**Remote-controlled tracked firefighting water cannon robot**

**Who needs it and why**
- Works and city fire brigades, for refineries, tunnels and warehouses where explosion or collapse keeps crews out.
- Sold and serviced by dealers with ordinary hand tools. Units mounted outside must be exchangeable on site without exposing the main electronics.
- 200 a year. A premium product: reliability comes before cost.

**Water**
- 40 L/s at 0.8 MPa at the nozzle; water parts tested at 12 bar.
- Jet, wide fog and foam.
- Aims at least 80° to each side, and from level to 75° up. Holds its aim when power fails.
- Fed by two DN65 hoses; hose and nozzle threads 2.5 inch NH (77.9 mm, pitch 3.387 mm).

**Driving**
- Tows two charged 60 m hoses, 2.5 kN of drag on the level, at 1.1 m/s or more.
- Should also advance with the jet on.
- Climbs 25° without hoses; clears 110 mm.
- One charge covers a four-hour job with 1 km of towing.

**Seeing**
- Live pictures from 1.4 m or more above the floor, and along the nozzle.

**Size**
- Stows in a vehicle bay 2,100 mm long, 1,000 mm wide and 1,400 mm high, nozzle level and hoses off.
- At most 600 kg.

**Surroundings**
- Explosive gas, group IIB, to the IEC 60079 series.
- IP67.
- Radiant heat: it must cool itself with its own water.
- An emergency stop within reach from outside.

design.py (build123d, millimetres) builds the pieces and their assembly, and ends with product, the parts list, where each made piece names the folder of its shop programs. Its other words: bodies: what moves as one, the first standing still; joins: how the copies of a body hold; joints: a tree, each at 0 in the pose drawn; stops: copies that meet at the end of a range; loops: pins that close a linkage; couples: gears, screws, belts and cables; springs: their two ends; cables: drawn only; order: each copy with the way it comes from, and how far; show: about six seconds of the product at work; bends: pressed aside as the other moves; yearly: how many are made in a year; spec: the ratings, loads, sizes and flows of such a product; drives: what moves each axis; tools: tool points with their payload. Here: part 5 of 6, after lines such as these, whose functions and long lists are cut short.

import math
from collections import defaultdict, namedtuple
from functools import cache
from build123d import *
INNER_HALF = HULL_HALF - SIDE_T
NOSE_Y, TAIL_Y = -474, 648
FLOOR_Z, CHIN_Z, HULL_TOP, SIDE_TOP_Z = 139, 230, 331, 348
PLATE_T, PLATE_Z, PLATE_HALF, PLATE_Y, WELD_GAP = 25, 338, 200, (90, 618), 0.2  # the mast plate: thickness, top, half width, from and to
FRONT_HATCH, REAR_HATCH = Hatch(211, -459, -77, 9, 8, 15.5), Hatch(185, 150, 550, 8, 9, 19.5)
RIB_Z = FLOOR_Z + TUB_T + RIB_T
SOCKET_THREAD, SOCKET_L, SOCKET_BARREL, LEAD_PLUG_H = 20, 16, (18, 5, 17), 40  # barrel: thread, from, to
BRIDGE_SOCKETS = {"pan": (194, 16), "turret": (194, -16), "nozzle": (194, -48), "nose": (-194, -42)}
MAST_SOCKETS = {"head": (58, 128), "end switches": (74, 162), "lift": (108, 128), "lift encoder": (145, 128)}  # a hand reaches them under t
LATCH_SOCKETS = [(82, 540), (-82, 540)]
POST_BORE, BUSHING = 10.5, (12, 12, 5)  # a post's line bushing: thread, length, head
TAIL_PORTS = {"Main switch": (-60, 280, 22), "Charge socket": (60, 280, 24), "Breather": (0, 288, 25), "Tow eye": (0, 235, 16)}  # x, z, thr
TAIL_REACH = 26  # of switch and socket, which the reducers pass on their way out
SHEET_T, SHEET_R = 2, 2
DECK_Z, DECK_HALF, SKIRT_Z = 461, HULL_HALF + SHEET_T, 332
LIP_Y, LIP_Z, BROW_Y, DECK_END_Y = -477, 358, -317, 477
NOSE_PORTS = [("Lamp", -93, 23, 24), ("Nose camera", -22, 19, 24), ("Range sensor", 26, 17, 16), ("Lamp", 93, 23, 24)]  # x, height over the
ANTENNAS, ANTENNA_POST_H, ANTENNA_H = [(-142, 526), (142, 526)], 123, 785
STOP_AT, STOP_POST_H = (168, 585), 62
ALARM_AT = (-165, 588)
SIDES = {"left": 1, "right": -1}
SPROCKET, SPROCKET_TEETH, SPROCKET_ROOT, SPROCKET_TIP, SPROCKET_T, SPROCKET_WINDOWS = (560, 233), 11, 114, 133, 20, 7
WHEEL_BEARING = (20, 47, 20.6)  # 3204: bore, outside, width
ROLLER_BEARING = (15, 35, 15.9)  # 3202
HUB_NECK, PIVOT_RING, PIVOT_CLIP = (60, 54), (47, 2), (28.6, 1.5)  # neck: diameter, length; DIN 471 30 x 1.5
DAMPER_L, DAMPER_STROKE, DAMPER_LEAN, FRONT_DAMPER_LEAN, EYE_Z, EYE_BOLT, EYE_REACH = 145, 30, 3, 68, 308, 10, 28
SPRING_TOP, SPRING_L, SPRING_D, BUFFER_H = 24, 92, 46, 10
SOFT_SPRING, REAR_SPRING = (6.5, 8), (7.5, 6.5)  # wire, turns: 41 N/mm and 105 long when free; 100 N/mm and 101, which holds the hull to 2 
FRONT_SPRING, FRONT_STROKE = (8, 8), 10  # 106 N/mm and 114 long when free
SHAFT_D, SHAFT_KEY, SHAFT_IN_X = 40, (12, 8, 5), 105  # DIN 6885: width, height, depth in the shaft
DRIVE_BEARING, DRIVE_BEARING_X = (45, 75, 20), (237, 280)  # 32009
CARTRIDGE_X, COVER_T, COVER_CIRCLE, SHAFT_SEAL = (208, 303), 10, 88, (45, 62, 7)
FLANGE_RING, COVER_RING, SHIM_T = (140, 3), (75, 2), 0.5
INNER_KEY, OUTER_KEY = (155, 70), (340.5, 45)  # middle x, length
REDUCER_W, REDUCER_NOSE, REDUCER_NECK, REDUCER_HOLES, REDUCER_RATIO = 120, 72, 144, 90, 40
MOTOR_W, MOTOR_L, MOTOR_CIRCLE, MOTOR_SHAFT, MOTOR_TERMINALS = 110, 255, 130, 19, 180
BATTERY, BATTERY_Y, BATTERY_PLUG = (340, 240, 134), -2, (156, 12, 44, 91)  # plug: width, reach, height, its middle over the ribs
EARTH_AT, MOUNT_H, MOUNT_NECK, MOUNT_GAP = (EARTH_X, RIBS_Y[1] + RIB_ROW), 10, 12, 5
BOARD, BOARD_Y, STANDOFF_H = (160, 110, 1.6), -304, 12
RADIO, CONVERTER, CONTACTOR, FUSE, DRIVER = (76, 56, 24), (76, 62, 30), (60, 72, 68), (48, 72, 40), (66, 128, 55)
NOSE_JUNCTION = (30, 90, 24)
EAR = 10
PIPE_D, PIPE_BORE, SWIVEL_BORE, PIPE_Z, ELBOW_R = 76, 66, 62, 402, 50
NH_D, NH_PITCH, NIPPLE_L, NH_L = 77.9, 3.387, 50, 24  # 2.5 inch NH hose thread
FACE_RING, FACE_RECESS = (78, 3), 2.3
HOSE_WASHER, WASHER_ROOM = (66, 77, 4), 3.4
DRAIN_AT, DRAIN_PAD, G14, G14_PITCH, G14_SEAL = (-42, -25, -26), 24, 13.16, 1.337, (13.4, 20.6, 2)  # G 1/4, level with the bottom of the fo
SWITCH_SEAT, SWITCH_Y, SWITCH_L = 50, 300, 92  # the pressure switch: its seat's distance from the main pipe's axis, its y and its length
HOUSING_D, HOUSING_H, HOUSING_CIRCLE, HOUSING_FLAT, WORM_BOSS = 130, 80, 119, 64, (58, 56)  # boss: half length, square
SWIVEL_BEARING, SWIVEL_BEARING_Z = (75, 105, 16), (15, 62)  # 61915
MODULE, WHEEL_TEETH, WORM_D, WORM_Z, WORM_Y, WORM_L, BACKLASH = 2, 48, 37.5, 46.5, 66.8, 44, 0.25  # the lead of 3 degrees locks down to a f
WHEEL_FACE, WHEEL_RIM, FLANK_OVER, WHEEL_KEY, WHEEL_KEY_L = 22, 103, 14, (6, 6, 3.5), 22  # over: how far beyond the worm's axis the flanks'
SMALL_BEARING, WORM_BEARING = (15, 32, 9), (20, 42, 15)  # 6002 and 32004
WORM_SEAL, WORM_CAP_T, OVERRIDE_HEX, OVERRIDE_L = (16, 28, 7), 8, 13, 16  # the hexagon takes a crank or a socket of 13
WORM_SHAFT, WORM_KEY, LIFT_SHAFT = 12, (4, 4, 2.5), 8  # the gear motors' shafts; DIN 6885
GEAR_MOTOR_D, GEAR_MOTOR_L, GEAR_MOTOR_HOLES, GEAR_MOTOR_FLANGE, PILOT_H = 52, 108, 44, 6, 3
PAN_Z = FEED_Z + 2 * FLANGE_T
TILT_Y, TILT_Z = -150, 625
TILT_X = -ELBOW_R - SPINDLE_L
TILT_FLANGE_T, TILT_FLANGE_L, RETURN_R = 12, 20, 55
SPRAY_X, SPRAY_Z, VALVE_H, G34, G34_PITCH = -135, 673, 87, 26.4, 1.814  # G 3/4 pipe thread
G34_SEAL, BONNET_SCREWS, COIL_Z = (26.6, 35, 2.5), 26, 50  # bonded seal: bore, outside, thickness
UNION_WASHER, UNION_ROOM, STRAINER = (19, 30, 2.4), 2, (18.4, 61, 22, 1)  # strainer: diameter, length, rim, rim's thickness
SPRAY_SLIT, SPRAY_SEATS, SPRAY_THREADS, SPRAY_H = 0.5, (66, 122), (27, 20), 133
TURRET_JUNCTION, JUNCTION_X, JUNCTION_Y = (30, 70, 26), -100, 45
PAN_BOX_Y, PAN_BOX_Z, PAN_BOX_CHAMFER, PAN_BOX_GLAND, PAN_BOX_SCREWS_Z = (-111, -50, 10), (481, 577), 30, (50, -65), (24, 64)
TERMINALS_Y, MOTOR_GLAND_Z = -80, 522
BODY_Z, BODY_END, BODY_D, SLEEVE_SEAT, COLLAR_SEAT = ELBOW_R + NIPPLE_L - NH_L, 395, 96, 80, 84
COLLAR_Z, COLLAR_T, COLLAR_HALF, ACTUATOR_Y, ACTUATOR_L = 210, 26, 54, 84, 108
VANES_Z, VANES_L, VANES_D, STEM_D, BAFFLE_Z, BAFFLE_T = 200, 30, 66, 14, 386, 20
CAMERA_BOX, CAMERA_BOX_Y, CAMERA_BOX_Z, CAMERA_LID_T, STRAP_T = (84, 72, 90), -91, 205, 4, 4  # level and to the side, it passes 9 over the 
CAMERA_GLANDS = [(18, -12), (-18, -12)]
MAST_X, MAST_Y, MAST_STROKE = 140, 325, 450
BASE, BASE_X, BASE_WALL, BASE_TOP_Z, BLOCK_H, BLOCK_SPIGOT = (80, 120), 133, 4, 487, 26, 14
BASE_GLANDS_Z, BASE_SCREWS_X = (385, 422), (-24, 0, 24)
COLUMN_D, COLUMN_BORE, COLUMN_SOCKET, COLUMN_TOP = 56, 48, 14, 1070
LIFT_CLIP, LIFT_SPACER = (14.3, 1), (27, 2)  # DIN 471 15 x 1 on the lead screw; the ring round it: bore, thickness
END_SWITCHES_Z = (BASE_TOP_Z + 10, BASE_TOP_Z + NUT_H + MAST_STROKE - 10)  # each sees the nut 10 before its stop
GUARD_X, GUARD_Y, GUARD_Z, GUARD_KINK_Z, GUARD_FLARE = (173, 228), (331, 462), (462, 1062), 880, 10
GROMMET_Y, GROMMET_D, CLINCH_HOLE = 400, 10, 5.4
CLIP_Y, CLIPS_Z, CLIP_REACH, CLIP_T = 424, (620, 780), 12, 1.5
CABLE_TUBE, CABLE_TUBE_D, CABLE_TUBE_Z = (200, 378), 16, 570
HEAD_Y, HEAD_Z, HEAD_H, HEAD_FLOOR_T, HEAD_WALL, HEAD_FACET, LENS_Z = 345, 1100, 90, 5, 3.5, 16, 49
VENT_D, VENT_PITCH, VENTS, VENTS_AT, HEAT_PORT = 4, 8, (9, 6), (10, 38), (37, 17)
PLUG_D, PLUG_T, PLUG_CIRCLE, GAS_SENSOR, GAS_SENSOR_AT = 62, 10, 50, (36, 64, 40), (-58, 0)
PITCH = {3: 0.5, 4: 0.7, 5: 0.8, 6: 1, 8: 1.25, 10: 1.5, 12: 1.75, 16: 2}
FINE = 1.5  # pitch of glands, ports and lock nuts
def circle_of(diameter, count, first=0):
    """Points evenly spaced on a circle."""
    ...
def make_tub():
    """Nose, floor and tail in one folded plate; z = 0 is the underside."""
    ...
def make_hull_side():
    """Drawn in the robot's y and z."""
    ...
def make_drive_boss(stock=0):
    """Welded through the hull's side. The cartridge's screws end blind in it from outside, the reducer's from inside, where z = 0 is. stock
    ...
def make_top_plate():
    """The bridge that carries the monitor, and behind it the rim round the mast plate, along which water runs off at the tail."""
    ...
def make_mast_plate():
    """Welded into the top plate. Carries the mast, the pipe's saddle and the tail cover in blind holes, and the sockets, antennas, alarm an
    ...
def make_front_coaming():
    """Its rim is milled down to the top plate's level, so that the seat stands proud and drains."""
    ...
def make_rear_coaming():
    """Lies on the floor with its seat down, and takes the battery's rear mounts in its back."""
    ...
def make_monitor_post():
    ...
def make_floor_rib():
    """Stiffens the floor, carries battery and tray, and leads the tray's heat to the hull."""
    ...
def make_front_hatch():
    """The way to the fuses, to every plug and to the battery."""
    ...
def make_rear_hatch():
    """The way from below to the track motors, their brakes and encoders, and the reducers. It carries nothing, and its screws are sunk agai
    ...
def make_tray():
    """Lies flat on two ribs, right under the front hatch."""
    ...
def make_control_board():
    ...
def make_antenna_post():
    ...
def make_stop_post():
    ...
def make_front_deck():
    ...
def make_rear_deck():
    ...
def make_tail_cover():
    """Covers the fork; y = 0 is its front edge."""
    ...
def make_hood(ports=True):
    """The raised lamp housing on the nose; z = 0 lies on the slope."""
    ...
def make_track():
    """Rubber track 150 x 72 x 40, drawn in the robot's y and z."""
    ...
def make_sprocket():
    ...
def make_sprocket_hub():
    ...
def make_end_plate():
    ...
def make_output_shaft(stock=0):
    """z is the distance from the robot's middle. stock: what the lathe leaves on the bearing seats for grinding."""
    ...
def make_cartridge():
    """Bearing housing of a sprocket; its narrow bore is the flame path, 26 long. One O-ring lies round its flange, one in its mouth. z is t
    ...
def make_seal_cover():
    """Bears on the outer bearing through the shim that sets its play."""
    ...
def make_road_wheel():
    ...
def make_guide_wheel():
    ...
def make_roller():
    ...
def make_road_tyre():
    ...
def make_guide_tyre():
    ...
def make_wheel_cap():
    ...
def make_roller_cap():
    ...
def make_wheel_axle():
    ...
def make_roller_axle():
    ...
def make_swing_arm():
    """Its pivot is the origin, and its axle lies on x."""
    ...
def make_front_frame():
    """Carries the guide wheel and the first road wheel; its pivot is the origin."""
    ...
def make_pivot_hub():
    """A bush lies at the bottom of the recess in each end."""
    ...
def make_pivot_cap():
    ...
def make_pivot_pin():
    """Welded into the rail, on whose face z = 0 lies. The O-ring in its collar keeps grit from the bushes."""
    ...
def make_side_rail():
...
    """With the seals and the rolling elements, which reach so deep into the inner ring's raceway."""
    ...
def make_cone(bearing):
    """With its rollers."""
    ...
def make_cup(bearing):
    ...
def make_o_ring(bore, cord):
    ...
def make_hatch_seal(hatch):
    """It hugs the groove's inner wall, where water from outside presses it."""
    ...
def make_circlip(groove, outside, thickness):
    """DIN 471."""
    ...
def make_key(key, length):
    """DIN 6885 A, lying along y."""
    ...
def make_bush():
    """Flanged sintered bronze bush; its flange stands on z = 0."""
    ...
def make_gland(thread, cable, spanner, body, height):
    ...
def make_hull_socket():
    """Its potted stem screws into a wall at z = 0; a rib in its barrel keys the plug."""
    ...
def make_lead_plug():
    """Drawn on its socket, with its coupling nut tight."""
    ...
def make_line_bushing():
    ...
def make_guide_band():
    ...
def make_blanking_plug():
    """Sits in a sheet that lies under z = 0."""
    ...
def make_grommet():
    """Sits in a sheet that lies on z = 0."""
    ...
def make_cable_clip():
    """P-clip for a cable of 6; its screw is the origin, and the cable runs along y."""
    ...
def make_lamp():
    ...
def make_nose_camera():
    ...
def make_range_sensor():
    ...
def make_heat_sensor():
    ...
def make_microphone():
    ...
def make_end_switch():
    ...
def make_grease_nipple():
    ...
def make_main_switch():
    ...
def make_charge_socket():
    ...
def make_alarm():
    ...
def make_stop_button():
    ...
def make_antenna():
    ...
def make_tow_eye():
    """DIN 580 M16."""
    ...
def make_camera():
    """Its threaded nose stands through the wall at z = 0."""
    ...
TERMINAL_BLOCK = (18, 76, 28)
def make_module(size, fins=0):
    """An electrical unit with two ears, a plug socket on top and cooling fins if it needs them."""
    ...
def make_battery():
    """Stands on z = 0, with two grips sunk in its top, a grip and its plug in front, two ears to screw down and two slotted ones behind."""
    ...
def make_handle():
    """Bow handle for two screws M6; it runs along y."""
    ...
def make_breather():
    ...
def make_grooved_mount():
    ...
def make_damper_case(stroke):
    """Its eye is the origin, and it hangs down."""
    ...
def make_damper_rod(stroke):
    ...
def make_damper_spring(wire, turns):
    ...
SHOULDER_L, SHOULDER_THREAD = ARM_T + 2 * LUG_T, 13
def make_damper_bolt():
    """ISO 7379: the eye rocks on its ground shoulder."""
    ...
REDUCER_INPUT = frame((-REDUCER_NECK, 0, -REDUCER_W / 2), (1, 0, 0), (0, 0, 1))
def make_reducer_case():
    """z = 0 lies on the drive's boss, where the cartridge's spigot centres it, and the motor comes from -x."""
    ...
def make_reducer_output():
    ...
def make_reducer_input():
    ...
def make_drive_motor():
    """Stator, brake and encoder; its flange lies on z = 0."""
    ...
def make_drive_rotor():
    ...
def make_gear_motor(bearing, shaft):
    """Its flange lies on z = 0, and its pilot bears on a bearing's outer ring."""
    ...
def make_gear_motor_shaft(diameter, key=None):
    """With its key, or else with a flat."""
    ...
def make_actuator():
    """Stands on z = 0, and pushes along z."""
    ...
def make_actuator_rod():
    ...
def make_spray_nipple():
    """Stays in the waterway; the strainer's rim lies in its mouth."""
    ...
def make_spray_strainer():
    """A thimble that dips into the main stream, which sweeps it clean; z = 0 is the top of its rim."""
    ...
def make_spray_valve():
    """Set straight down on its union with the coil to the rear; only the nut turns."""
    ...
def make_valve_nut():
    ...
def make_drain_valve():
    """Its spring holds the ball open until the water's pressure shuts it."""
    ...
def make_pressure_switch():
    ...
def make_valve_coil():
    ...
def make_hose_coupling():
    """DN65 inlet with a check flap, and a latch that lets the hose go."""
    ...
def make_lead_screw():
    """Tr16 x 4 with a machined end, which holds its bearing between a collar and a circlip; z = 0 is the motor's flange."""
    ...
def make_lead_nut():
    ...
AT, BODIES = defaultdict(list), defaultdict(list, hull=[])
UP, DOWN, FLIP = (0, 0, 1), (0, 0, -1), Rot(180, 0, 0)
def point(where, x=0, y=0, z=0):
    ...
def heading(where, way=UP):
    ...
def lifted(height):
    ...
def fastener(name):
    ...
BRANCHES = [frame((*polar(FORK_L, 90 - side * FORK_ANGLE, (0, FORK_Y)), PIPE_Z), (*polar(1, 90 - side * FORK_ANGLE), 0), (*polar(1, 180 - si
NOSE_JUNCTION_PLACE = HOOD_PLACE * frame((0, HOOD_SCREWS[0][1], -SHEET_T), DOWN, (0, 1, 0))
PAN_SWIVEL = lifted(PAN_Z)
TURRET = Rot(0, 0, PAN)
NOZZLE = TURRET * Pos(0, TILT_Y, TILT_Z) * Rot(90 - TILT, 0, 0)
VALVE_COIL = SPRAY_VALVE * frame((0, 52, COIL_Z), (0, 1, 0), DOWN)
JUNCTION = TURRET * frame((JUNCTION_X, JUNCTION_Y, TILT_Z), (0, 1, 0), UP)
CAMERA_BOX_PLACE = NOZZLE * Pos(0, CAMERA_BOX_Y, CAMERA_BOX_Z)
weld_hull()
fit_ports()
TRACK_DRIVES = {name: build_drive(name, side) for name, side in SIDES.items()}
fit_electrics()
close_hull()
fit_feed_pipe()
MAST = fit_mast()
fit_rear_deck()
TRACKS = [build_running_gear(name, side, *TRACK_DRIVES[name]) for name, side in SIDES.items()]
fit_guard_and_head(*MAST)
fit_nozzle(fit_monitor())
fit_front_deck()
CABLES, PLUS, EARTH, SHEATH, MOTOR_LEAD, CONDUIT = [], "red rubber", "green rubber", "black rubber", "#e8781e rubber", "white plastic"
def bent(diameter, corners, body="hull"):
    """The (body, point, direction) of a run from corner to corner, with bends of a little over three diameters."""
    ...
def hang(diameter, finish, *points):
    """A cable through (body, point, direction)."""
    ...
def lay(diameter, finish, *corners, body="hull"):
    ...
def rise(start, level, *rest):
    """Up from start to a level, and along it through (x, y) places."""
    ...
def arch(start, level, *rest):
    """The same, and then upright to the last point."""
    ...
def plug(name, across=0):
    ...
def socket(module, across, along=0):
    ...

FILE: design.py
# For each lead in the hull: its level, and where it turns over the tray. Then, for those that run back beside the battery: the x of its lane,
# the x at which it goes on between the motors, and the y at which it has climbed to the mast plate or sets off for its port in the tail
LEADS = {
    "battery": (242,), "fuse": (270,), "earth": (243, (120, -150)), "return": (239, (-90, -175)), "charge fuse": (241,), "left plus": (292, (45, -260)),
    "right plus": (270, (-100, -290)), "left minus": (263, (55, -225)), "right minus": (260, (-65, -210)), "converters": (236, (-60, -225)), "supply": (223, (-85, -245)),
    "radio supply": (217, (55, -295)), "drivers": (241, (65, -285)), "driver link": (268, (55, -370)), "contactor": (254, (-50, -230)), "video": (219, (-45, -320)),
    "radios": (210,), "radio": (286,), "left U": (290, (160, -235), 184), "left V": (283, (200, -180), 202), "left W": (274, (160, -280), 208),
    "left encoder": (290, (155, -300), 204), "left brake": (237, (170, -170), 184), "right U": (301, (-145, -280), -180), "right V": (273, (-155, -220), -178),
    "right W": (283, (-185, -155), -182), "right encoder": (289, (-180, -190), -186), "right brake": (210, (-95, -245), -176), "pan": (208, (140, -205), 194),
    "turret": (228, (75, -255), 194), "nozzle": (277, (65, -285), 194), "nose": (237, (-95, -310), -194), "lift": (285, (95, -275), 178),
    "lift encoder": (300, (165, -185), 178), "charge": (234, (135, -165), 178, 92, 320), "switch": (246, (10, -185), -176, -72, 240),
    "switched": (221, (-180, -150), -182, -92, 180), "stop": (270, (140, -190), 176, 90, 300), "alarm": (237, (-120, -235), -176, -84, 310),
    "Video radio": (251, (-85, -325), -176, -92, 360), "Command radio": (259, (130, -270), 176, 88, 420), "left latch": (288, (-90, -280), -176, -92, 210),
    "right latch": (232, (-165, -175), -176, -92, 450), "end switches": (251, (145, -200), 176, 74), "head": (225, (160, -160), 178)}
LANE_Y, BATTERY_FACE = (-140, 128), BATTERY_Y - BATTERY[1] / 2 - BATTERY_PLUG[1]


def over_tray(name, start, end):
    level, *turns = LEADS[name]
    return arch(start, level, *turns, end)


def from_battery(name, x, end):
    level, *turns = LEADS[name]
    ahead = [(x, BATTERY_FACE - 30)] if turns else []
    return [(x, BATTERY_FACE, level), *[(*at[:2], level) for at in (*ahead, *turns, end)], end]


def down_lane(name, start, to_y=LANE_Y[1]):
    level, turn, lane, *middle = LEADS[name]
    return rise(start, level, turn, (lane, LANE_Y[0]), (lane, to_y), *[(x, to_y) for x in middle[:1]])


def to_socket(name, start):
    """Along its lane, and up into its socket in the bridge or just behind it."""
    level = LEADS[name][0]
    if name in BRIDGE_SOCKETS:
        return [*down_lane(name, start, BRIDGE_SOCKETS[name][1]), (*BRIDGE_SOCKETS[name], HULL_TOP - SOCKET_L)]
    return [*down_lane(name, start), (*MAST_SOCKETS[name], level), (*MAST_SOCKETS[name], PLATE_Z - SOCKET_L)]


def outlet(name, across=0):
    """Where an outside lead leaves its plug."""
    (x, y), level = (BRIDGE_SOCKETS[name], HULL_TOP) if name in BRIDGE_SOCKETS else (MAST_SOCKETS[name], PLATE_Z)
    return x, y + across, level + LEAD_PLUG_H


def to_plate(name, start, level, end):
    *_, middle, y = LEADS[name]
    return [*down_lane(name, start), (middle, y, level), (*end[:2], level), end]


def to_tail(name, start, port, across):
    level, *_, middle, y = LEADS[name]
    x, z, _ = TAIL_PORTS[port]
    return [*down_lane(name, start), (middle, y, level), (x + across, 580, z), (x + across, TAIL_Y - TAIL_REACH, z)]


def wire_power():
    lay(9, PLUS, *from_battery("battery", socket("Main fuse", -3)[0], socket("Main fuse", -3)))
    lay(9, PLUS, *over_tray("fuse", socket("Main fuse", -14), socket("Contactor", 18)))
    for name, side in SIDES.items():
        driver = f"{name.capitalize()} driver"
        lay(7, PLUS, *over_tray(f"{name} plus", socket("Contactor", 6 * side), socket(driver, -11 * side)))
        lay(9, SHEATH, *from_battery(f"{name} minus", 20 * side, socket(driver, -21 * side)))
    lay(5, SHEATH, *from_battery("return", -72, socket("Converter 24 V", -12)))
    lay(5, EARTH, *from_battery("earth", 74, (*EARTH_AT, RIB_Z + 6)))
    lay(6, SHEATH, *from_battery("charge fuse", socket("Main fuse", 14)[0], socket("Main fuse", 14, 4)))
    lay(6, SHEATH, *to_tail("charge", socket("Main fuse", 14, -4), "Charge socket", 0))
    lay(5, SHEATH, *to_tail("switch", socket("Main fuse", 6), "Main switch", 4))
    lay(5, SHEATH, *to_tail("switched", socket("Converter 24 V", -24), "Main switch", -4))
    lay(5, SHEATH, *over_tray("converters", socket("Converter 24 V", 22), socket("Converter 12 V", -22)))
    lay(6, SHEATH, *over_tray("supply", socket("Converter 24 V", 10), plug("supply")))
    lay(4, SHEATH, *over_tray("radio supply", socket("Converter 12 V", -10), socket("Command radio", 10)))
    lay(4, SHEATH, *over_tray("radios", socket("Command radio", -22), socket("Video radio", 22)))


def wire_drives():
    """Each motor has three cores of 16 mm2, and leads for its encoder and its brake."""
    x, y, z = INNER_HALF - REDUCER_W / 2, SPROCKET[0] - REDUCER_NECK - MOTOR_TERMINALS, SPROCKET[1] + MOTOR_W / 2 + 6
    for name, side in SIDES.items():
        for core, diameter, finish, across, along, entry in (("U", 7, MOTOR_LEAD, 6, 3, -12), ("V", 7, MOTOR_LEAD, 14, 3, -2), ("W", 7, MOTOR_LEAD, 22, 3, 8), ("encoder", 4, SHEATH, 22, -4, 18)):
            lay(diameter, finish, *down_lane(f"{name} {core}", socket(f"{name.capitalize()} driver", side * across, along), 110), *[(side * (x + entry), y - back, z) for back in (30, 0)])
        lay(4, SHEATH, *down_lane(f"{name} brake", plug(f"{name} brake"), SPROCKET[0] - REDUCER_NECK - MOTOR_L))
    lay(4, SHEATH, *over_tray("drivers", plug("drivers"), socket("Left driver", -2, 3)))
    lay(4, SHEATH, *over_tray("driver link", socket("Left driver", -2, -4), socket("Right driver", 2)))
    lay(4, SHEATH, *over_tray("contactor", plug("contactor"), socket("Contactor", -18)))
    lay(4, SHEATH, *over_tray("radio", plug("radio"), socket("Command radio", -4)))
    lay(6, SHEATH, *over_tray("video", plug("video"), socket("Video radio", 4)))


def wire_sockets():
    for name, diameter in {"pan": 8, "turret": 8, "nozzle": 8, "nose": 6, "head": 6, "end switches": 4, "lift": 6, "lift encoder": 5}.items():
        lay(diameter, SHEATH, *to_socket(name, plug(name)))


def wire_tail():
    clear, under, (_, length, head) = SPROCKET[1] + REDUCER_W / 2 + 7, PLATE_Z - SOCKET_L, BUSHING
    lay(4, SHEATH, *to_plate("alarm", plug("alarm"), clear, (*ALARM_AT, under)))
    posts = [("stop", plug("stop"), STOP_AT, STOP_POST_H), *[(radio, socket(radio, side * 24), at, ANTENNA_POST_H) for radio, side, at in zip(("Video radio", "Command radio"), (-1, 1), ANTENNAS)]]
    for name, start, at, height in posts:
        lay(4, SHEATH, *to_plate(name, start, clear, (*at, under - head)))
        lay(4, SHEATH, (*at, under + length), (*at, PLATE_Z + height - 12))
    for (name, side), branch, (x, y) in zip(SIDES.items(), BRANCHES, LATCH_SOCKETS):
        latch = [point(branch, 0, -56, z) for z in (10, NIPPLE_L - NH_L + 33)]
        lay(4, SHEATH, *to_plate(f"{name} latch", plug("couplings", 2.2 * side), clear - 8, (x, y, PLATE_Z - SOCKET_L)))
        lay(4, SHEATH, *arch((x, y, PLATE_Z + LEAD_PLUG_H), 395, (x, y + 30, latch[0][2])), *latch)
    # The pressure switch shares the right latch's plug, and its lead passes under the back of the rear deck.
    (x, y), low, tail = LATCH_SOCKETS[1], PLATE_Z + 5, point(SWITCH_PLACE, z=G14_SEAL[2] + SWITCH_L)
    x, turn = x - 4.2, tail[0] - 30
    lay(4, SHEATH, tail, (turn, tail[1], tail[2]), (turn, tail[1], low), (x, 460, low), (x, y - 30, low), (x, y - 30, 395), (x, y, 395), (x, y, PLATE_Z + LEAD_PLUG_H))

def wire_nose():
    """The nose's cable ends in the junction box under the hood, where lamps, camera and range sensor plug in."""
    width, length, height = NOSE_JUNCTION
    entry = [point(NOSE_JUNCTION_PLACE, z=height + out) for out in (26, 0)]
    lay(6, SHEATH, *rise(outlet("nose"), 395, (BRIDGE_SOCKETS["nose"][0], -352)), (-20, -352, entry[0][2]), *entry)
    for _, x, rise_z, _ in NOSE_PORTS:
        port, end = ("hull", (x, LIP_Y + 30, LIP_Z + rise_z), (0, 1, 0)), length / 2 - EAR
        if abs(x) < end:
            hang(3, SHEATH, port, ("hull", point(NOSE_JUNCTION_PLACE, -width / 2, x, 10), heading(NOSE_JUNCTION_PLACE, (1, 0, 0))))
        else:
            hang(3, SHEATH, port, ("hull", point(NOSE_JUNCTION_PLACE, 0, math.copysign(end, x), 12), (-x, 0, 0)))


def wire_mast():
    x = BASE_X - 8
    motor = MAST_Y - math.sqrt((GEAR_MOTOR_D / 2) ** 2 - (MAST_X - x) ** 2)
    for name, diameter, level, z in zip(("lift encoder", "lift"), (5, 6), (400, BASE_GLANDS_Z[1]), BASE_GLANDS_Z):
        lay(diameter, SHEATH, *rise(outlet(name), level), (x, 215, z), (x, motor, z))
    for side, z in zip((-1, 1), END_SWITCHES_Z):
        lane = 190 + 2.1 * side
        lay(3, SHEATH, *rise(outlet("end switches", -2 * side), 410, (lane, 200 - 2 * side)), (lane, 420, 440), (lane, 420, z - 30), (lane, GROMMET_Y, z),
            (MAST_X, GROMMET_Y, z), (MAST_X, MAST_Y + COLUMN_D / 2 + 22, z))
    # The head's cable is clipped up the guard, and hangs from there in a loop that pays out the lift's stroke.
    x, y = CABLE_TUBE
    hub = (MAST_X + GAS_SENSOR_AT[0], HEAD_Y + GAS_SENSOR_AT[1], HEAD_Z + HEAD_FLOOR_T + GAS_SENSOR[2])
    clipped, hanging, top = (GUARD_X[0] + SHEET_T + CLIP_T + 3, CLIP_Y + CLIP_REACH), (x + 14, y + 36), CLIPS_Z[-1] + 40
    fixed = bent(6, [*rise(outlet("head"), 440, (x + 5, 190), (x, 440)), (x, 440, 490), (*clipped, 580), (*clipped, top), (*hanging, top), (*hanging, top - 40)])
    loop = [("hull", (*hanging, 510), DOWN), ("hull", (x + 7, y + 18, 490), (-14, -36, 0)), ("hull", (x, y, 510), UP)]
    hang(6, SHEATH, *fixed, *loop, *bent(6, arch((x, y, CABLE_TUBE_Z), hub[2] + 30, hub), "mast lift"))
    floor = Pos(MAST_X, HEAD_Y, HEAD_Z + HEAD_FLOOR_T)
    for way, lens in zip((-1, 1), lens_places()):
        start = (hub[0] + 6, hub[1] + 5 * way, hub[2])
        lay(3, SHEATH, start, (*start[:2], hub[2] + 14), *[point(floor * lens, z=-HEAD_WALL - back) for back in (70, 44)], body="mast lift")
    lay(3, SHEATH, *arch((hub[0] + 12, *hub[1:]), hub[2] + 14, point(floor, z=HEAD_H - 18)), body="mast lift")
    start, sensor = (hub[0] - 8, *hub[1:]), floor * head_faces()[4].location * Pos(*HEAT_PORT)
    lay(3, SHEATH, start, (*start[:2], hub[2] + 20), (MAST_X - 20, HEAD_Y - 32, hub[2] + 20), point(sensor, z=-65), point(sensor, z=-28), body="mast lift")


def wire_monitor():
    deck, (pan_box, nozzle, turret) = DECK_Z + 4, map(outlet, ("pan", "nozzle", "turret"))
    entry = (*PAN_BOX_GLAND, PAN_BOX_Z[1] + 25)
    # The pan box's conduit stays close to the riser, inside the sweep of the tilt housing.
    hang(16, CONDUIT, ("hull", pan_box, UP), ("hull", (186, -28, DECK_Z - 10), UP), ("hull", (186, -28, deck), UP), ("hull", (143, 1, 520), (-0.83, 0.56, 0.05)), ("hull", (92, 34, 590), (-0.1, 0.05, 1)),
         ("hull", (70, -17, 657), (-0.39, -0.92, 0)), ("hull", entry, DOWN))
    block = PAN_Z + TERMINAL_BLOCK[2]
    hang(8, SHEATH, ("hull", entry, DOWN), ("hull", (*PAN_BOX_GLAND, PAN_BOX_Z[1] - 10), DOWN), ("hull", (4, TERMINALS_Y, block), (-0.3, -0.1, -1)))
    motor = point(PAN_SWIVEL, -WORM_BOSS[0] - GEAR_MOTOR_L + 8, WORM_Y - 22, WORM_Z)
    lay(5, SHEATH, *rise((-4, TERMINALS_Y, block), MOTOR_GLAND_Z, (-110, TERMINALS_Y)), (motor[0], -30, motor[2]), motor)

    lid, ahead = CAMERA_BOX_PLACE * lifted(-CAMERA_LID_T - 25), heading(NOZZLE)
    # The slack that the nozzle's and the turret's conduits need for the whole pan and tilt lies on the deck.
    hang(16, CONDUIT, ("hull", nozzle, UP), ("hull", (178, -62, DECK_Z - 10), UP), ("hull", (178, -62, deck), UP), ("hull", (180, -116, 520), (0, -1, 0)), ("hull", (174, -220, 486), (-0.3, -1, -0.35)),
         ("hull", (108, -254, 471), (-1, 0.4, 0)), ("hull", (20, -185, 472), (-1, 0.15, 0)), ("tilt", point(lid, *CAMERA_GLANDS[0], -120), heading(NOZZLE, (-0.15, 0.1, 1))),
         ("tilt", point(lid, *CAMERA_GLANDS[0]), ahead))
    hang(8, SHEATH, *[("tilt", point(lid, *CAMERA_GLANDS[0], z), ahead) for z in (0, 34)], ("tilt", point(CAMERA_BOX_PLACE, 15, -10, CAMERA_BOX[2] - 48), ahead))
    x, y = CAMERA_GLANDS[1]
    lay(8, CONDUIT, *[point(NOZZLE, *at) for at in ((x, CAMERA_BOX_Y + y, CAMERA_BOX_Z + CAMERA_BOX[2] - 48), (x, CAMERA_BOX_Y + y, 146), (76, CAMERA_BOX_Y + y + 20, 146), (76, 20, 215),
                                                    (76, ACTUATOR_Y, COLLAR_Z + COLLAR_T + 30), (36, ACTUATOR_Y, COLLAR_Z + COLLAR_T + 30))], body="tilt")

    # The turret's cable ends in the junction box behind the waterway, where the leads of valve and tilt motor plug in.
    width, length, height = TURRET_JUNCTION
    inward, over = heading(JUNCTION, DOWN), TILT_Z + PIPE_D / 2 + 4
    hang(8, CONDUIT, ("hull", turret, UP), ("hull", (163, -40, DECK_Z - 10), UP), ("hull", (163, -40, deck), UP), ("hull", (160, -10, 492), (0, 1, 0)),
         ("hull", (145, 90, 467), (-0.4, 1, 0)), ("hull", (20, 205, 467), (-1, 0.2, 0)), ("hull", (-38, 205, 550), (0, 0, 1)),
         ("pan", point(JUNCTION, z=height + 50), inward), ("pan", point(JUNCTION, z=height), inward))
    hang(5, SHEATH, ("pan", point(VALVE_COIL, 42, 0, 22), DOWN), ("pan", point(JUNCTION, width / 2, 15, 10), DOWN))
    x, y, z = TILT_X + WORM_Z, TILT_Y - WORM_BOSS[0] - GEAR_MOTOR_L + 8, TILT_Z + WORM_Y
    lane = TILT_X - TILT_FLANGE_L - 25
    lay(6, SHEATH, *[point(TURRET, *at) for at in ((JUNCTION_X - length / 2 + EAR, JUNCTION_Y + 12, TILT_Z), (lane, JUNCTION_Y + 12, TILT_Z), (lane, JUNCTION_Y + 12, over), (lane, TILT_Y - 40, over),
                                                   (x - 60, y, z), (x - 22, y, z))], body="pan")


wire_power()
wire_drives()
wire_sockets()
wire_tail()
wire_nose()
wire_mast()
wire_monitor()

# ================================================================ the product

def copies(piece, shape):
    return [where * shape for where in AT[piece]]


if __name__ == "__main__":
    assembly = Compound(children=[
        *copies("Tub", make_tub()),  # Tub
        *copies("Hull side", make_hull_side()),  # Hull side
        *copies("Top plate", make_top_plate()),  # Top plate
        *copies("Mast plate", make_mast_plate()),  # Mast plate
        *copies("Front coaming", make_front_coaming()),  # Front coaming
        *copies("Rear coaming", make_rear_coaming()),  # Rear coaming
        *copies("Drive boss", make_drive_boss()),  # Drive boss
        *copies("Floor rib", make_floor_rib()),  # Floor rib
        *copies("Monitor post", make_monitor_post()),  # Monitor post
        *copies("Front hatch", make_front_hatch()),  # Front hatch
        *copies("Rear hatch", make_rear_hatch()),  # Rear hatch
        *copies("Tray", make_tray()),  # Tray
        *copies("Control board", make_control_board()),  # Control board
        *copies("Antenna post", make_antenna_post()),  # Antenna post
        *copies("Stop post", make_stop_post()),  # Stop post
        *copies("Front deck", make_front_deck()),  # Front deck
        *copies("Rear deck", make_rear_deck()),  # Rear deck
        *copies("Tail cover", make_tail_cover()),  # Tail cover
        *copies("Hood", make_hood()),  # Hood
        *copies("Output shaft", make_output_shaft()),  # Output shaft
        *copies("Cartridge", make_cartridge()),  # Cartridge
        *copies("Seal cover", make_seal_cover()),  # Seal cover
        *copies("Sprocket", make_sprocket()),  # Sprocket
        *copies("Sprocket hub", make_sprocket_hub()),  # Sprocket hub
        *copies("End plate", make_end_plate()),  # End plate
        *copies("Side rail", make_side_rail()),  # Side rail
        *copies("Pivot pin", make_pivot_pin()),  # Pivot pin
        *copies("Front seat", make_front_seat()),  # Front seat
        *copies("Damper seat", make_damper_seat()),  # Damper seat
        *copies("Roller seat", make_roller_seat()),  # Roller seat
        *copies("Post guide", make_post_guide()),  # Post guide
        *copies("Seat lug", make_seat_lug()),  # Seat lug
        *copies("Arm lug", make_arm_lug()),  # Arm lug
        *copies("Swing arm", make_swing_arm()),  # Swing arm
        *copies("Front frame", make_front_frame()),  # Front frame
        *copies("Pivot hub", make_pivot_hub()),  # Pivot hub
        *copies("Pivot cap", make_pivot_cap()),  # Pivot cap
        *copies("Roller post", make_roller_post()),  # Roller post
        *copies("Wheel axle", make_wheel_axle()),  # Wheel axle
        *copies("Roller axle", make_roller_axle()),  # Roller axle
        *copies("Road wheel", make_road_wheel()),  # Road wheel
        *copies("Guide wheel", make_guide_wheel()),  # Guide wheel
        *copies("Roller", make_roller()),  # Roller
        *copies("Road tyre", make_road_tyre()),  # Road tyre
        *copies("Guide tyre", make_guide_tyre()),  # Guide tyre
        *copies("Wheel cap", make_wheel_cap()),  # Wheel cap
        *copies("Roller cap", make_roller_cap()),  # Roller cap
        *copies("Feed flange", make_feed_flange()),  # Feed flange
        *copies("Feed elbow", make_elbow()),  # Feed elbow
        *copies("Main pipe", make_main_pipe()),  # Main pipe
        *copies("Inlet fork", make_inlet_fork()),  # Inlet fork
        *copies("Pipe saddle", make_pipe_saddle()),  # Pipe saddle
        *copies("Hose nipple", make_hose_nipple()),  # Hose nipple
        *copies("Monitor flange", make_monitor_flange()),  # Monitor flange
        *copies("Swivel housing", make_swivel_housing()),  # Swivel housing
        *copies("Spindle", make_spindle()),  # Spindle
        *copies("Swivel cap", make_swivel_cap()),  # Swivel cap
        *copies("Pan stop", make_pan_stop()),  # Pan stop
        *copies("Tilt stop", make_tilt_stop()),  # Tilt stop
        *copies("Worm", make_worm()),  # Worm
        *copies("Worm cap", make_worm_cap()),  # Worm cap
        *copies("Waterway", make_waterway()),  # Waterway
        *copies("Tilt flange", make_tilt_flange()),  # Tilt flange
        *copies("Outlet elbow", make_elbow()),  # Outlet elbow
        *copies("Pan box", make_pan_box()),  # Pan box
        *copies("Spray head", make_spray_head()),  # Spray head
        *copies("Spray sleeve", make_spray_sleeve()),  # Spray sleeve
        *copies("Spray cap", make_spray_cap()),  # Spray cap
        *copies("Nozzle body", make_nozzle_body()),  # Nozzle body
        *copies("Stream vanes", make_stream_vanes()),  # Stream vanes
        *copies("Baffle stem", make_baffle_stem()),  # Baffle stem
        *copies("Baffle", make_baffle()),  # Baffle
        *copies("Nozzle sleeve", make_nozzle_sleeve()),  # Nozzle sleeve
        *copies("Sleeve lug", make_sleeve_lug()),  # Sleeve lug
        *copies("Nozzle collar", make_nozzle_collar()),  # Nozzle collar
        *copies("Camera strap", make_camera_strap()),  # Camera strap
        *copies("Camera box", make_camera_box()),  # Camera box
        *copies("Camera lid", make_camera_lid()),  # Camera lid
        *copies("Lens ring", make_lens_ring()),  # Lens ring
        *copies("Clamp ring", make_clamp_ring()),  # Clamp ring
        *copies("Foam cone", make_foam_cone()),  # Foam cone
        *copies("Barrel", make_barrel()),  # Barrel
        *copies("Barrel rim", make_barrel_rim()),  # Barrel rim
        *copies("Mast foot", make_mast_foot()),  # Mast foot
        *copies("Mast housing", make_mast_housing()),  # Mast housing
        *copies("Mast block", make_mast_block()),  # Mast block
        *copies("Column", make_column()),  # Column
        *copies("Lift tube", make_lift_tube()),  # Lift tube
        *copies("Guide bush", make_guide_bush()),  # Guide bush
        *copies("Mast collar", make_mast_collar()),  # Mast collar
        *copies("Head plug", make_head_plug()),  # Head plug
        *copies("Cable tube", make_cable_tube()),  # Cable tube
        *copies("Inner guard side", make_inner_guard_side()),  # Inner guard side
        *copies("Outer guard side", make_outer_guard_side()),  # Outer guard side
        *copies("Guard front", make_guard_front()),  # Guard front
        *copies("Guard back", make_guard_back()),  # Guard back
        *copies("Tube guide", make_tube_guide()),  # Tube guide
        *copies("Head floor", make_head_floor()),  # Head floor
        *copies("Head bracket", make_head_bracket()),  # Head bracket
        *copies("Camera head", make_camera_head()),  # Camera head
        *copies("Track", make_track()),  # Track
        *copies("Worm wheel", make_worm_wheel()),  # Worm wheel
        *copies("Front damper", make_damper_case(FRONT_STROKE)),  # Front damper
        *copies("Front damper rod", make_damper_rod(FRONT_STROKE)),  # Front damper rod
        *copies("Front damper spring", make_damper_spring(*FRONT_SPRING)),  # Front damper spring
        *copies("Front damper buffer", make_ring(10, 26, BUFFER_H)),  # Front damper buffer
        *copies("Damper", make_damper_case(DAMPER_STROKE)),  # Damper
        *copies("Damper rod", make_damper_rod(DAMPER_STROKE)),  # Damper rod
        *copies("Damper spring", make_damper_spring(*SOFT_SPRING)),  # Damper spring
        *copies("Damper buffer", make_ring(10, 26, BUFFER_H)),  # Damper buffer
        *copies("Rear damper", make_damper_case(DAMPER_STROKE)),  # Rear damper
        *copies("Rear damper rod", make_damper_rod(DAMPER_STROKE)),  # Rear damper rod
        *copies("Rear damper spring", make_damper_spring(*REAR_SPRING)),  # Rear damper spring
        *copies("Rear damper buffer", make_ring(10, 26, BUFFER_H)),  # Rear damper buffer
        *copies("Damper bolt", make_damper_bolt()),  # Damper bolt
        *copies("Drive motor", make_drive_motor()),  # Drive motor
        *copies("Drive rotor", make_drive_rotor()),  # Drive rotor
        *copies("Reducer case", make_reducer_case()),  # Reducer case
        *copies("Reducer output", make_reducer_output()),  # Reducer output
        *copies("Reducer input", make_reducer_input()),  # Reducer input
        *copies("Drive bearing inner ring", make_inner_ring(DRIVE_BEARING)),  # Drive bearing inner ring
        *copies("Drive bearing outer ring", make_outer_ring(DRIVE_BEARING)),  # Drive bearing outer ring
        *copies("Wheel bearing inner ring", make_inner_ring(WHEEL_BEARING)),  # Wheel bearing inner ring
        *copies("Wheel bearing outer ring", make_outer_ring(WHEEL_BEARING)),  # Wheel bearing outer ring
        *copies("Roller bearing inner ring", make_inner_ring(ROLLER_BEARING)),  # Roller bearing inner ring
        *copies("Roller bearing outer ring", make_outer_ring(ROLLER_BEARING)),  # Roller bearing outer ring
        *copies("Swivel bearing inner ring", make_inner_ring(SWIVEL_BEARING, 1.5)),  # Swivel bearing inner ring
        *copies("Swivel bearing outer ring", make_outer_ring(SWIVEL_BEARING, 1.5)),  # Swivel bearing outer ring
        *copies("Small bearing inner ring", make_inner_ring(SMALL_BEARING)),  # Small bearing inner ring
        *copies("Small bearing outer ring", make_outer_ring(SMALL_BEARING)),  # Small bearing outer ring
        *copies("Worm bearing inner ring", make_cone(WORM_BEARING)),  # Worm bearing inner ring
        *copies("Worm bearing outer ring", make_cup(WORM_BEARING)),  # Worm bearing outer ring
        *copies("Shaft seal", make_ring(SHAFT_SEAL[0] - 0.4, SHAFT_SEAL[1] + 0.2, SHAFT_SEAL[2])),  # Shaft seal
        *copies("Worm seal", make_ring(WORM_SEAL[0] - 0.4, WORM_SEAL[1] + 0.2, WORM_SEAL[2])),  # Worm seal
        *copies("Reducer key", make_key(SHAFT_KEY, INNER_KEY[1])),  # Reducer key
        *copies("Sprocket key", make_key(SHAFT_KEY, OUTER_KEY[1])),  # Sprocket key
        *copies("Wheel key", make_key(WHEEL_KEY, WHEEL_KEY_L)),  # Wheel key
        *copies("Pivot bush", make_bush()),  # Pivot bush
        *copies("Pivot circlip", make_circlip(PIVOT_CLIP[0], 37, PIVOT_CLIP[1])),  # Pivot circlip
        *copies("Swivel circlip", make_circlip(SWIVEL_CLIP[0], 84, SWIVEL_CLIP[1])),  # Swivel circlip
        *copies("Lift circlip", make_circlip(LIFT_CLIP[0], 19, LIFT_CLIP[1])),  # Lift circlip
        *copies("Face seal", make_o_ring(*FACE_RING)),  # Face seal
        *copies("Swivel seal", make_o_ring(*SWIVEL_RING)),  # Swivel seal
        *copies("Cap seal", make_o_ring(*CAP_RING)),  # Cap seal
        *copies("Sleeve seal", make_o_ring(*SLEEVE_RING)),  # Sleeve seal
        *copies("Wiper", make_o_ring(*WIPER)),  # Wiper
        *copies("Pivot seal", make_o_ring(*PIVOT_RING)),  # Pivot seal
        *copies("Front hatch seal", make_hatch_seal(FRONT_HATCH)),  # Front hatch seal
        *copies("Rear hatch seal", make_hatch_seal(REAR_HATCH)),  # Rear hatch seal
        *copies("Flange ring", make_o_ring(*FLANGE_RING)),  # Flange ring
        *copies("Cover ring", make_o_ring(*COVER_RING)),  # Cover ring
        *copies("Bearing shim", make_ring(60, DRIVE_BEARING[1] - 0.2, SHIM_T)),  # Bearing shim
        *copies("Worm shim", make_ring(30, WORM_BEARING[1] - 0.2, SHIM_T)),  # Worm shim
        *copies("Lift spacer", make_ring(LIFT_SPACER[0], SMALL_BEARING[1] - 0.2, LIFT_SPACER[1])),  # Lift spacer
        *copies("Guide band", make_guide_band()),  # Guide band
        *copies("Union washer", make_ring(*UNION_WASHER)),  # Union washer
        *copies("Hose washer", make_ring(*HOSE_WASHER)),  # Hose washer
        *copies("Spray seal", make_ring(*G34_SEAL)),  # Spray seal
        *copies("Drain seal", make_ring(*G14_SEAL)),  # Drain seal
        *copies("Pan motor", make_gear_motor(WORM_BEARING, WORM_SHAFT)),  # Pan motor
        *copies("Pan motor shaft", make_gear_motor_shaft(WORM_SHAFT, WORM_KEY)),  # Pan motor shaft
        *copies("Tilt motor", make_gear_motor(WORM_BEARING, WORM_SHAFT)),  # Tilt motor
        *copies("Tilt motor shaft", make_gear_motor_shaft(WORM_SHAFT, WORM_KEY)),  # Tilt motor shaft
        *copies("Lift motor", make_gear_motor(SMALL_BEARING, LIFT_SHAFT)),  # Lift motor
        *copies("Lift motor shaft", make_gear_motor_shaft(LIFT_SHAFT)),  # Lift motor shaft
        *copies("Lead screw", make_lead_screw()),  # Lead screw
        *copies("Lead nut", make_lead_nut()),  # Lead nut
        *copies("Actuator", make_actuator()),  # Actuator
        *copies("Actuator rod", make_actuator_rod()),  # Actuator rod
        *copies("Spray valve", make_spray_valve()),  # Spray valve
        *copies("Valve coil", make_valve_coil()),  # Valve coil
        *copies("Valve nut", make_valve_nut()),  # Valve nut
        *copies("Spray nipple", make_spray_nipple()),  # Spray nipple
        *copies("Spray strainer", make_spray_strainer()),  # Spray strainer
        *copies("Drain valve", make_drain_valve()),  # Drain valve
        *copies("Switch boss", make_switch_boss()),  # Switch boss
        *copies("Pressure switch", make_pressure_switch()),  # Pressure switch
        *copies("Hose coupling", make_hose_coupling()),  # Hose coupling
        *copies("Battery", make_battery()),  # Battery
        *copies("Left driver", make_module(DRIVER, 7)),  # Left driver
        *copies("Right driver", make_module(DRIVER, 7)),  # Right driver
        *copies("Contactor", make_module(CONTACTOR)),  # Contactor
        *copies("Main fuse", make_module(FUSE)),  # Main fuse
        *copies("Converter 24 V", make_module(CONVERTER, 8)),  # Converter 24 V
        *copies("Converter 12 V", make_module(CONVERTER, 8)),  # Converter 12 V
        *copies("Command radio", make_module(RADIO)),  # Command radio
        *copies("Video radio", make_module(RADIO)),  # Video radio
        *copies("Terminal block", make_module(TERMINAL_BLOCK)),  # Terminal block
        *copies("Turret junction", make_module(TURRET_JUNCTION)),  # Turret junction
        *copies("Nose junction", make_module(NOSE_JUNCTION)),  # Nose junction
        *copies("Gas sensor", make_module(GAS_SENSOR)),  # Gas sensor
        *copies("Camera", make_camera()),  # Camera
        *copies("Lamp", make_lamp()),  # Lamp
        *copies("Nose camera", make_nose_camera()),  # Nose camera
        *copies("Range sensor", make_range_sensor()),  # Range sensor
        *copies("Heat sensor", make_heat_sensor()),  # Heat sensor
        *copies("Microphone", make_microphone()),  # Microphone
        *copies("End switch", make_end_switch()),  # End switch
        *copies("Stop button", make_stop_button()),  # Stop button
        *copies("Main switch", make_main_switch()),  # Main switch
        *copies("Charge socket", make_charge_socket()),  # Charge socket
        *copies("Breather", make_breather()),  # Breather
        *copies("Alarm", make_alarm()),  # Alarm
        *copies("Antenna", make_antenna()),  # Antenna
        *copies("Tow eye", make_tow_eye()),  # Tow eye
        *copies("Handle", make_handle()),  # Handle
        *copies("Grease nipple", make_grease_nipple()),  # Grease nipple
        *copies("Grooved mount", make_grooved_mount()),  # Grooved mount
        *copies("Clinch nut", make_clinch_nut()),  # Clinch nut
        *copies("Cable clip", make_cable_clip()),  # Cable clip
        *copies("Standoff", make_ring(3, 4.2, STANDOFF_H)),  # Standoff
        *copies("Grommet", make_grommet()),  # Grommet
        *copies("Blanking plug", make_blanking_plug()),  # Blanking plug
        *copies("Gland", make_gland(16, 10, 19, 21.2, 25)),  # Gland
        *copies("Hull socket", make_hull_socket()),  # Hull socket
        *copies("Lead plug", make_lead_plug()),  # Lead plug
        *copies("Line bushing", make_line_bushing()),  # Line bushing
        *copies("Hatch screw", fastener("Hatch screw")),  # Hatch screw
        *copies("Rail screw", fastener("Rail screw")),  # Rail screw
        *copies("Cartridge screw", fastener("Cartridge screw")),  # Cartridge screw
        *copies("Cover screw", fastener("Cover screw")),  # Cover screw
        *copies("Motor screw", fastener("Motor screw")),  # Motor screw
        *copies("Reducer screw", fastener("Reducer screw")),  # Reducer screw
        *copies("Sprocket screw", fastener("Sprocket screw")),  # Sprocket screw
        *copies("Cap screw", fastener("Cap screw")),  # Cap screw

        *copies("Jack rod", fastener("Jack rod")),  # Jack rod
        *copies("Battery screw", fastener("Battery screw")),  # Battery screw
        *copies("Tray screw", fastener("Tray screw")),  # Tray screw
        *copies("Earth screw", fastener("Earth screw")),  # Earth screw
        *copies("Module screw", fastener("Module screw")),  # Module screw
        *copies("Board screw", fastener("Board screw")),  # Board screw
        *copies("Foot screw", fastener("Foot screw")),  # Foot screw
        *copies("Saddle screw", fastener("Saddle screw")),  # Saddle screw
        *copies("Deck screw", fastener("Deck screw")),  # Deck screw
        *copies("Bracket screw", fastener("Bracket screw")),  # Bracket screw
        *copies("Panel screw", fastener("Panel screw")),  # Panel screw
        *copies("Guard screw", fastener("Guard screw")),  # Guard screw
        *copies("Clip screw", fastener("Clip screw")),  # Clip screw
        *copies("Flange bolt", fastener("Flange bolt")),  # Flange bolt
        *copies("Housing screw", fastener("Housing screw")),  # Housing screw
        *copies("Tilt bolt", fastener("Tilt bolt")),  # Tilt bolt
        *copies("Swivel bolt", fastener("Swivel bolt")),  # Swivel bolt
        *copies("Worm screw", fastener("Worm screw")),  # Worm screw
        *copies("Worm cap screw", fastener("Worm cap screw")),  # Worm cap screw
        *copies("Actuator screw", fastener("Actuator screw")),  # Actuator screw
        *copies("Plug screw", fastener("Plug screw")),  # Plug screw
        *copies("Guard bolt", fastener("Guard bolt")),  # Guard bolt
        *copies("Collar bolt", fastener("Collar bolt")),  # Collar bolt
        *copies("Collar set screw", fastener("Collar set screw")),  # Collar set screw
        *copies("Ring set screw", fastener("Ring set screw")),  # Ring set screw
        *copies("Mast set screw", fastener("Mast set screw")),  # Mast set screw
        *copies("Damper nut", fastener("Damper nut")),  # Damper nut
        *copies("Rod nut", fastener("Rod nut")),  # Rod nut
        *copies("Stem nut", fastener("Stem nut")),  # Stem nut
        *copies("Clip nut", fastener("Clip nut")),  # Clip nut
        *copies("Jack nut", fastener("Jack nut")),  # Jack nut
        *copies("Eye nut", fastener("Eye nut")),  # Eye nut
        *copies("Lock nut", fastener("Lock nut")),  # Lock nut
        *copies("Roller nut", fastener("Roller nut")),  # Roller nut
    ])

S235, S355, S460, DC01, STAINLESS = "mild steel S235", "structural steel S355", "structural steel S460", "steel DC01", "stainless steel 304"
ALUMINIUM, SHEET_ALUMINIUM, CAST_ALUMINIUM, ACETAL, NBR = "aluminium 6061-T6", "aluminium 5052-H32", "aluminium A356", "acetal (POM)", "rubber NBR"
CHAMPAGNE, RED, BLACK, GLOSS, BRIGHT, RUBBER = "#cbbba4 paint", "#d01a26 paint", "#1c1c1e paint", "#201a1c paint", "stainless steel", "black rubber"
ANODISED = "#1c1c1e anodised"
FRONT_DAMPER, DAMPER, REAR_DAMPER = (f"coil-over shock absorber with rubber bump stop, 145 between eyes, stroke {stroke}, spring {rate} N/mm, preload {preload} N"
                                     for stroke, rate, preload in ((FRONT_STROKE, 106, 2300), (DAMPER_STROKE, 41, 530), (DAMPER_STROKE, 100, 900)))
SERVO = "brushless servo motor 48 V 2.7 kW, 6.4 N m at 4000 rpm, with spring-applied brake 24 V and encoder"
REDUCER = "right-angle planetary reducer 40:1, 420 N m, hollow shaft 40"
SERVO_DRIVER = "brushless servo driver 48 V 70 A, 140 A for 60 s, with CAN"
PAN_MOTOR, TILT_MOTOR, LIFT_MOTOR = (f"flameproof planetary gear motor 24 V 70 W, {ratio}:1, with multi-turn encoder" for ratio in (16, 36, 10))
LEAD_SCREW = "lead screw Tr16 x 4 with bronze guide nut"
ACTUATOR = "flameproof linear actuator 24 V 15 W, 400 N, stroke 20, with end switches"
VALVE = "stainless solenoid valve G 3/4 with union nut G 1, 16 bar, 24 V 10 W, with encapsulated coil Ex mb IIB"


def male(diameter, pitch, start, end, at=(0, 0)):
    return {"male": True, "d": diameter, "pitch": pitch, "from": [*at, start], "to": [*at, end]}


def female(diameter, pitch, start, end, at=(0, 0)):
    return {**male(diameter, pitch, start, end, at), "male": False}


def made(material, finish, **more):
    return {"material": material, "finish": finish, **more}


def bought(name, finish, grams, **more):
    return {"bought": name, "finish": finish, "grams": grams, **more}


REDUCER_THREADS = [{**female(8, PITCH[8], 0, 0), "from": point(REDUCER_INPUT, *at), "to": point(REDUCER_INPUT, *at, 16)} for at in circle_of(MOTOR_CIRCLE, 4, 45)]
POST_THREADS = [male(SOCKET_THREAD, FINE, -3, -SOCKET_L), female(BUSHING[0], FINE, -SOCKET_L, BUSHING[1] + 2.5 - SOCKET_L)]
PIECES = {
    "Tub": made(S355, CHAMPAGNE),
    "Hull side": made(S355, CHAMPAGNE),
    "Top plate": made(S460, CHAMPAGNE),
    "Mast plate": made(S355, CHAMPAGNE),
    "Front coaming": made(S460, CHAMPAGNE),
    "Rear coaming": made(S355, CHAMPAGNE),
    "Drive boss": made(S355, CHAMPAGNE),
    "Floor rib": made(S355, CHAMPAGNE),
    "Monitor post": made(S235, CHAMPAGNE),
    "Front hatch": made(S355, CHAMPAGNE),
    "Rear hatch": made(S355, CHAMPAGNE),
    "Tray": made(SHEET_ALUMINIUM, "aluminium"),
    "Control board": made("FR4", "green plastic"),
    "Antenna post": made(ALUMINIUM, CHAMPAGNE, threads=POST_THREADS),
    "Stop post": made(ALUMINIUM, CHAMPAGNE, threads=POST_THREADS),
    "Front deck": made(DC01, CHAMPAGNE),
    "Rear deck": made(DC01, CHAMPAGNE),
    "Tail cover": made(DC01, CHAMPAGNE),
    "Hood": made(CAST_ALUMINIUM, CHAMPAGNE),
    "Output shaft": made("alloy steel 42CrMo4", "steel"),
    "Cartridge": made(S355, BLACK),
    "Seal cover": made(ALUMINIUM, ANODISED),
    "Sprocket": made("wear steel 450 HB", BLACK),
    "Sprocket hub": made(S355, BLACK),
    "End plate": made(S355, "zinc steel"),
    "Side rail": made(S355, BLACK),
    "Pivot pin": made(S355, BLACK),
    "Front seat": made(S235, BLACK),
    "Damper seat": made(S235, BLACK),
    "Roller seat": made(S355, BLACK),
    "Post guide": made(S235, BLACK),
    "Seat lug": made(S355, BLACK),
    "Arm lug": made(S355, BLACK),
    "Swing arm": made(S355, BLACK),
    "Front frame": made(S355, BLACK),
    "Pivot hub": made(S355, BLACK),
    "Pivot cap": made(ALUMINIUM, ANODISED),
    "Roller post": made(S355, BLACK),
    "Wheel axle": made("steel C45", "blackened steel"),
    "Roller axle": made("steel C45", "blackened steel"),
    "Road wheel": made(ALUMINIUM, ANODISED),
    "Guide wheel": made(ALUMINIUM, ANODISED),
    "Roller": made(ALUMINIUM, ANODISED),
    "Road tyre": made("rubber NR", RUBBER),
    "Guide tyre": made("rubber NR", RUBBER),
    "Wheel cap": made(ALUMINIUM, ANODISED),
    "Roller cap": made(ALUMINIUM, ANODISED),
    "Feed flange": made(STAINLESS, BRIGHT),
    "Feed elbow": made(STAINLESS, BLACK, folder="elbow"),
    "Main pipe": made(STAINLESS, BRIGHT),
    "Inlet fork": made(STAINLESS, BLACK),
    "Pipe saddle": made(STAINLESS, BRIGHT),
    "Hose nipple": made(STAINLESS, BLACK, threads=[male(NH_D, NH_PITCH, NIPPLE_L - NH_L + 6, NIPPLE_L)]),
    "Monitor flange": made(STAINLESS, RED),
    "Swivel housing": made(ALUMINIUM, RED),
    "Spindle": made(STAINLESS, RED),
    "Swivel cap": made(ALUMINIUM, ANODISED),
    "Pan stop": made(STAINLESS, RED),
    "Tilt stop": made(STAINLESS, RED),
    "Worm": made("stainless steel 420", BRIGHT),
    "Worm cap": made(ALUMINIUM, ANODISED),
    "Waterway": made(STAINLESS, RED),
    "Tilt flange": made(STAINLESS, RED),
    "Outlet elbow": made(STAINLESS, BLACK, folder="elbow"),
    "Pan box": made(DC01, RED),
    "Spray head": made(ALUMINIUM, ANODISED, threads=[male(G34, G34_PITCH, -3, -14), male(SPRAY_THREADS[0], FINE, SPRAY_SEATS[0] + 3, SPRAY_SEATS[0] + 15), male(SPRAY_THREADS[1], FINE, SPRAY_SEATS[1] + 3, SPRAY_H)]),
    "Spray sleeve": made(ALUMINIUM, ANODISED, threads=[female(SPRAY_THREADS[0], FINE, SPRAY_SEATS[0], SPRAY_SEATS[0] + 18)]),
    "Spray cap": made(ALUMINIUM, ANODISED, threads=[female(SPRAY_THREADS[1], FINE, SPRAY_SEATS[1], SPRAY_H)]),
    "Nozzle body": made(ALUMINIUM, ANODISED, threads=[female(NH_D, NH_PITCH, BODY_Z, BODY_Z + NH_L - 2.6)]),
    "Stream vanes": made(ALUMINIUM, "aluminium"),
    "Baffle stem": made(STAINLESS, BRIGHT, threads=[male(10, PITCH[10], VANES_Z + 2, VANES_Z - 14), male(10, PITCH[10], BAFFLE_Z + BAFFLE_T - 2, BAFFLE_Z + BAFFLE_T + 14)]),
    "Baffle": made(ALUMINIUM, ANODISED),
    "Nozzle sleeve": made(ALUMINIUM, ANODISED),
    "Sleeve lug": made(STAINLESS, BLACK),
    "Nozzle collar": made(ALUMINIUM, ANODISED),
    "Camera strap": made(SHEET_ALUMINIUM, ANODISED),
    "Camera box": made(ALUMINIUM, ANODISED),
    "Camera lid": made(SHEET_ALUMINIUM, ANODISED),
    "Lens ring": made(ALUMINIUM, "white paint"),
    "Clamp ring": made(ALUMINIUM, "#d01a26 anodised"),
    "Foam cone": made("aluminium 3003-H14", GLOSS),
    "Barrel": made(SHEET_ALUMINIUM, GLOSS),
    "Barrel rim": made("rubber EPDM", RUBBER),
    "Mast foot": made(S235, BLACK),
    "Mast housing": made(S235, BLACK),
    "Mast block": made(S235, BLACK),
    "Column": made(S235, BLACK),
    "Lift tube": made(STAINLESS, BRIGHT),
    "Guide bush": made(ACETAL, "black plastic"),
    "Mast collar": made(ALUMINIUM, ANODISED),
    "Head plug": made(ALUMINIUM, ANODISED),
    "Cable tube": made(STAINLESS, BRIGHT),
    "Inner guard side": made(DC01, BLACK),
    "Outer guard side": made(DC01, BLACK),
    "Guard front": made(DC01, BLACK),
    "Guard back": made(DC01, BLACK),
    "Tube guide": made(ACETAL, "black plastic"),
    "Head floor": made(SHEET_ALUMINIUM, ANODISED),
    "Head bracket": made(SHEET_ALUMINIUM, ANODISED),
    "Camera head": made(CAST_ALUMINIUM, BLACK),
    "Track": bought("rubber track belt 150 x 72 x 40, flame-retardant, with steel cords and cores", "#2b2b2b rubber", 24000, material="rubber"),
    "Worm wheel": bought("throated worm wheel, module 2, 48 teeth, right hand, in spun-cast aluminium bronze, bore 75 with two keyways", "bronze", 560, material="aluminium bronze"),
    "Front damper": bought(FRONT_DAMPER, BLACK, 290),
    "Front damper rod": bought(FRONT_DAMPER, "blackened steel", 160),
    "Front damper spring": bought(FRONT_DAMPER, BLACK, 380, material="spring steel"),
    "Front damper buffer": bought(FRONT_DAMPER, RUBBER, 5, material="rubber NR"),
    "Damper": bought(DAMPER, BLACK, 260),
    "Damper rod": bought(DAMPER, "blackened steel", 170),
    "Damper spring": bought(DAMPER, BLACK, 260, material="spring steel"),
    "Damper buffer": bought(DAMPER, RUBBER, 5, material="rubber NR"),
    "Rear damper": bought(REAR_DAMPER, BLACK, 260),
    "Rear damper rod": bought(REAR_DAMPER, "blackened steel", 170),
    "Rear damper spring": bought(REAR_DAMPER, BLACK, 280, material="spring steel"),
    "Rear damper buffer": bought(REAR_DAMPER, RUBBER, 5, material="rubber NR"),
    "Damper bolt": bought("shoulder screw ISO 7379 10 x 30, M8, class 12.9", "blackened steel", 33, threads=[male(8, PITCH[8], -SHOULDER_L, -SHOULDER_L - SHOULDER_THREAD)]),
    "Drive motor": bought(SERVO, BLACK, 7400),
    "Drive rotor": bought(SERVO, "steel", 2200),
    "Reducer case": bought(REDUCER, "grey paint", 10500, threads=REDUCER_THREADS),
    "Reducer output": bought(REDUCER, "steel", 2200),
    "Reducer input": bought(REDUCER, "steel", 1300),
    "Drive bearing inner ring": bought("tapered roller bearing 32009", "steel", 119),
    "Drive bearing outer ring": bought("tapered roller bearing 32009", "steel", 221),
    "Wheel bearing inner ring": bought("double-row ball bearing 3204-2RS C3", "steel", 56),
    "Wheel bearing outer ring": bought("double-row ball bearing 3204-2RS C3", "steel", 104),
    "Roller bearing inner ring": bought("double-row ball bearing 3202-2RS C3", "steel", 24),
    "Roller bearing outer ring": bought("double-row ball bearing 3202-2RS C3", "steel", 46),
    "Swivel bearing inner ring": bought("stainless ball bearing 61915-2RS", "steel", 130),
    "Swivel bearing outer ring": bought("stainless ball bearing 61915-2RS", "steel", 240),
    "Small bearing inner ring": {"bought": "BEARING 6002"},
    "Small bearing outer ring": {"bought": "BEARING 6002"},
    "Worm bearing inner ring": bought("tapered roller bearing 32004", "steel", 58),
    "Worm bearing outer ring": bought("tapered roller bearing 32004", "steel", 40),
    "Shaft seal": bought("double-lip shaft seal 45 x 62 x 7", RUBBER, 20, material=NBR),
    "Worm seal": bought("double-lip shaft seal 16 x 28 x 7", RUBBER, 6, material=NBR),
    "Reducer key": bought("parallel key DIN 6885 A 12 x 8 x 70", "steel", 51),
    "Sprocket key": bought("parallel key DIN 6885 A 12 x 8 x 45", "steel", 32),
    "Wheel key": bought("stainless parallel key DIN 6885 A 6 x 6 x 22", BRIGHT, 6),
    "Pivot bush": bought("flanged sintered bronze bush 30 x 38 x 34", "bronze", 110, material="sintered bronze"),
    "Pivot circlip": bought("circlip DIN 471 30 x 1.5", "blackened steel", 3, material="spring steel", flexible=True),
    "Swivel circlip": bought("stainless circlip DIN 471 75 x 2.5", BRIGHT, 25, flexible=True),
    "Lift circlip": bought("circlip DIN 471 15 x 1", "blackened steel", 1, material="spring steel", flexible=True),
    "Face seal": {"bought": "ORING 78x3", "material": "rubber EPDM"},
    "Swivel seal": {"bought": "ORING 69x3", "material": "rubber EPDM"},
    "Cap seal": {"bought": "ORING 81x2", "material": NBR},
    "Sleeve seal": {"bought": "ORING 75x3", "material": "rubber EPDM"},
    "Wiper": {"bought": "ORING 39x3", "material": NBR},
    "Pivot seal": {"bought": "ORING 47x2", "material": NBR},
    "Front hatch seal": bought("spliced O-ring cord 4 x 1524", RUBBER, 24, material=NBR),
    "Rear hatch seal": bought("spliced O-ring cord 4 x 1456", RUBBER, 23, material=NBR),
    "Flange ring": {"bought": "ORING 140x3", "material": NBR},
    "Cover ring": {"bought": "ORING 75x2", "material": NBR},
    "Bearing shim": bought("shim ring DIN 988 60 x 75 x 0.5", "steel", 6),
    "Worm shim": bought("shim ring DIN 988 30 x 42 x 0.5", "steel", 3),
    "Lift spacer": bought("spacer ring 27 x 32 x 2", "steel", 4),
    "Guide band": bought("slit guide band 80 x 77 x 10, PTFE with carbon", "black plastic", 7, material="PTFE", flexible=True),
    "Union washer": bought("union washer G 1, 19 x 30 x 2.4", RUBBER, 1, material="rubber EPDM"),
    "Hose washer": bought("hose washer for 2.5 inch NH", RUBBER, 6, material="rubber EPDM"),
    "Spray seal": bought("stainless bonded sealing washer G 3/4", BRIGHT, 6),
    "Drain seal": bought("stainless bonded sealing washer G 1/4", BRIGHT, 2),
    "Pan motor": bought(PAN_MOTOR, BLACK, 950),
    "Pan motor shaft": bought(PAN_MOTOR, "steel", 100),
    "Tilt motor": bought(TILT_MOTOR, BLACK, 950),
    "Tilt motor shaft": bought(TILT_MOTOR, "steel", 100),
    "Lift motor": bought(LIFT_MOTOR, BLACK, 950),
    "Lift motor shaft": bought(LIFT_MOTOR, "steel", 100),
    "Lead screw": bought(LEAD_SCREW, "steel", 750),
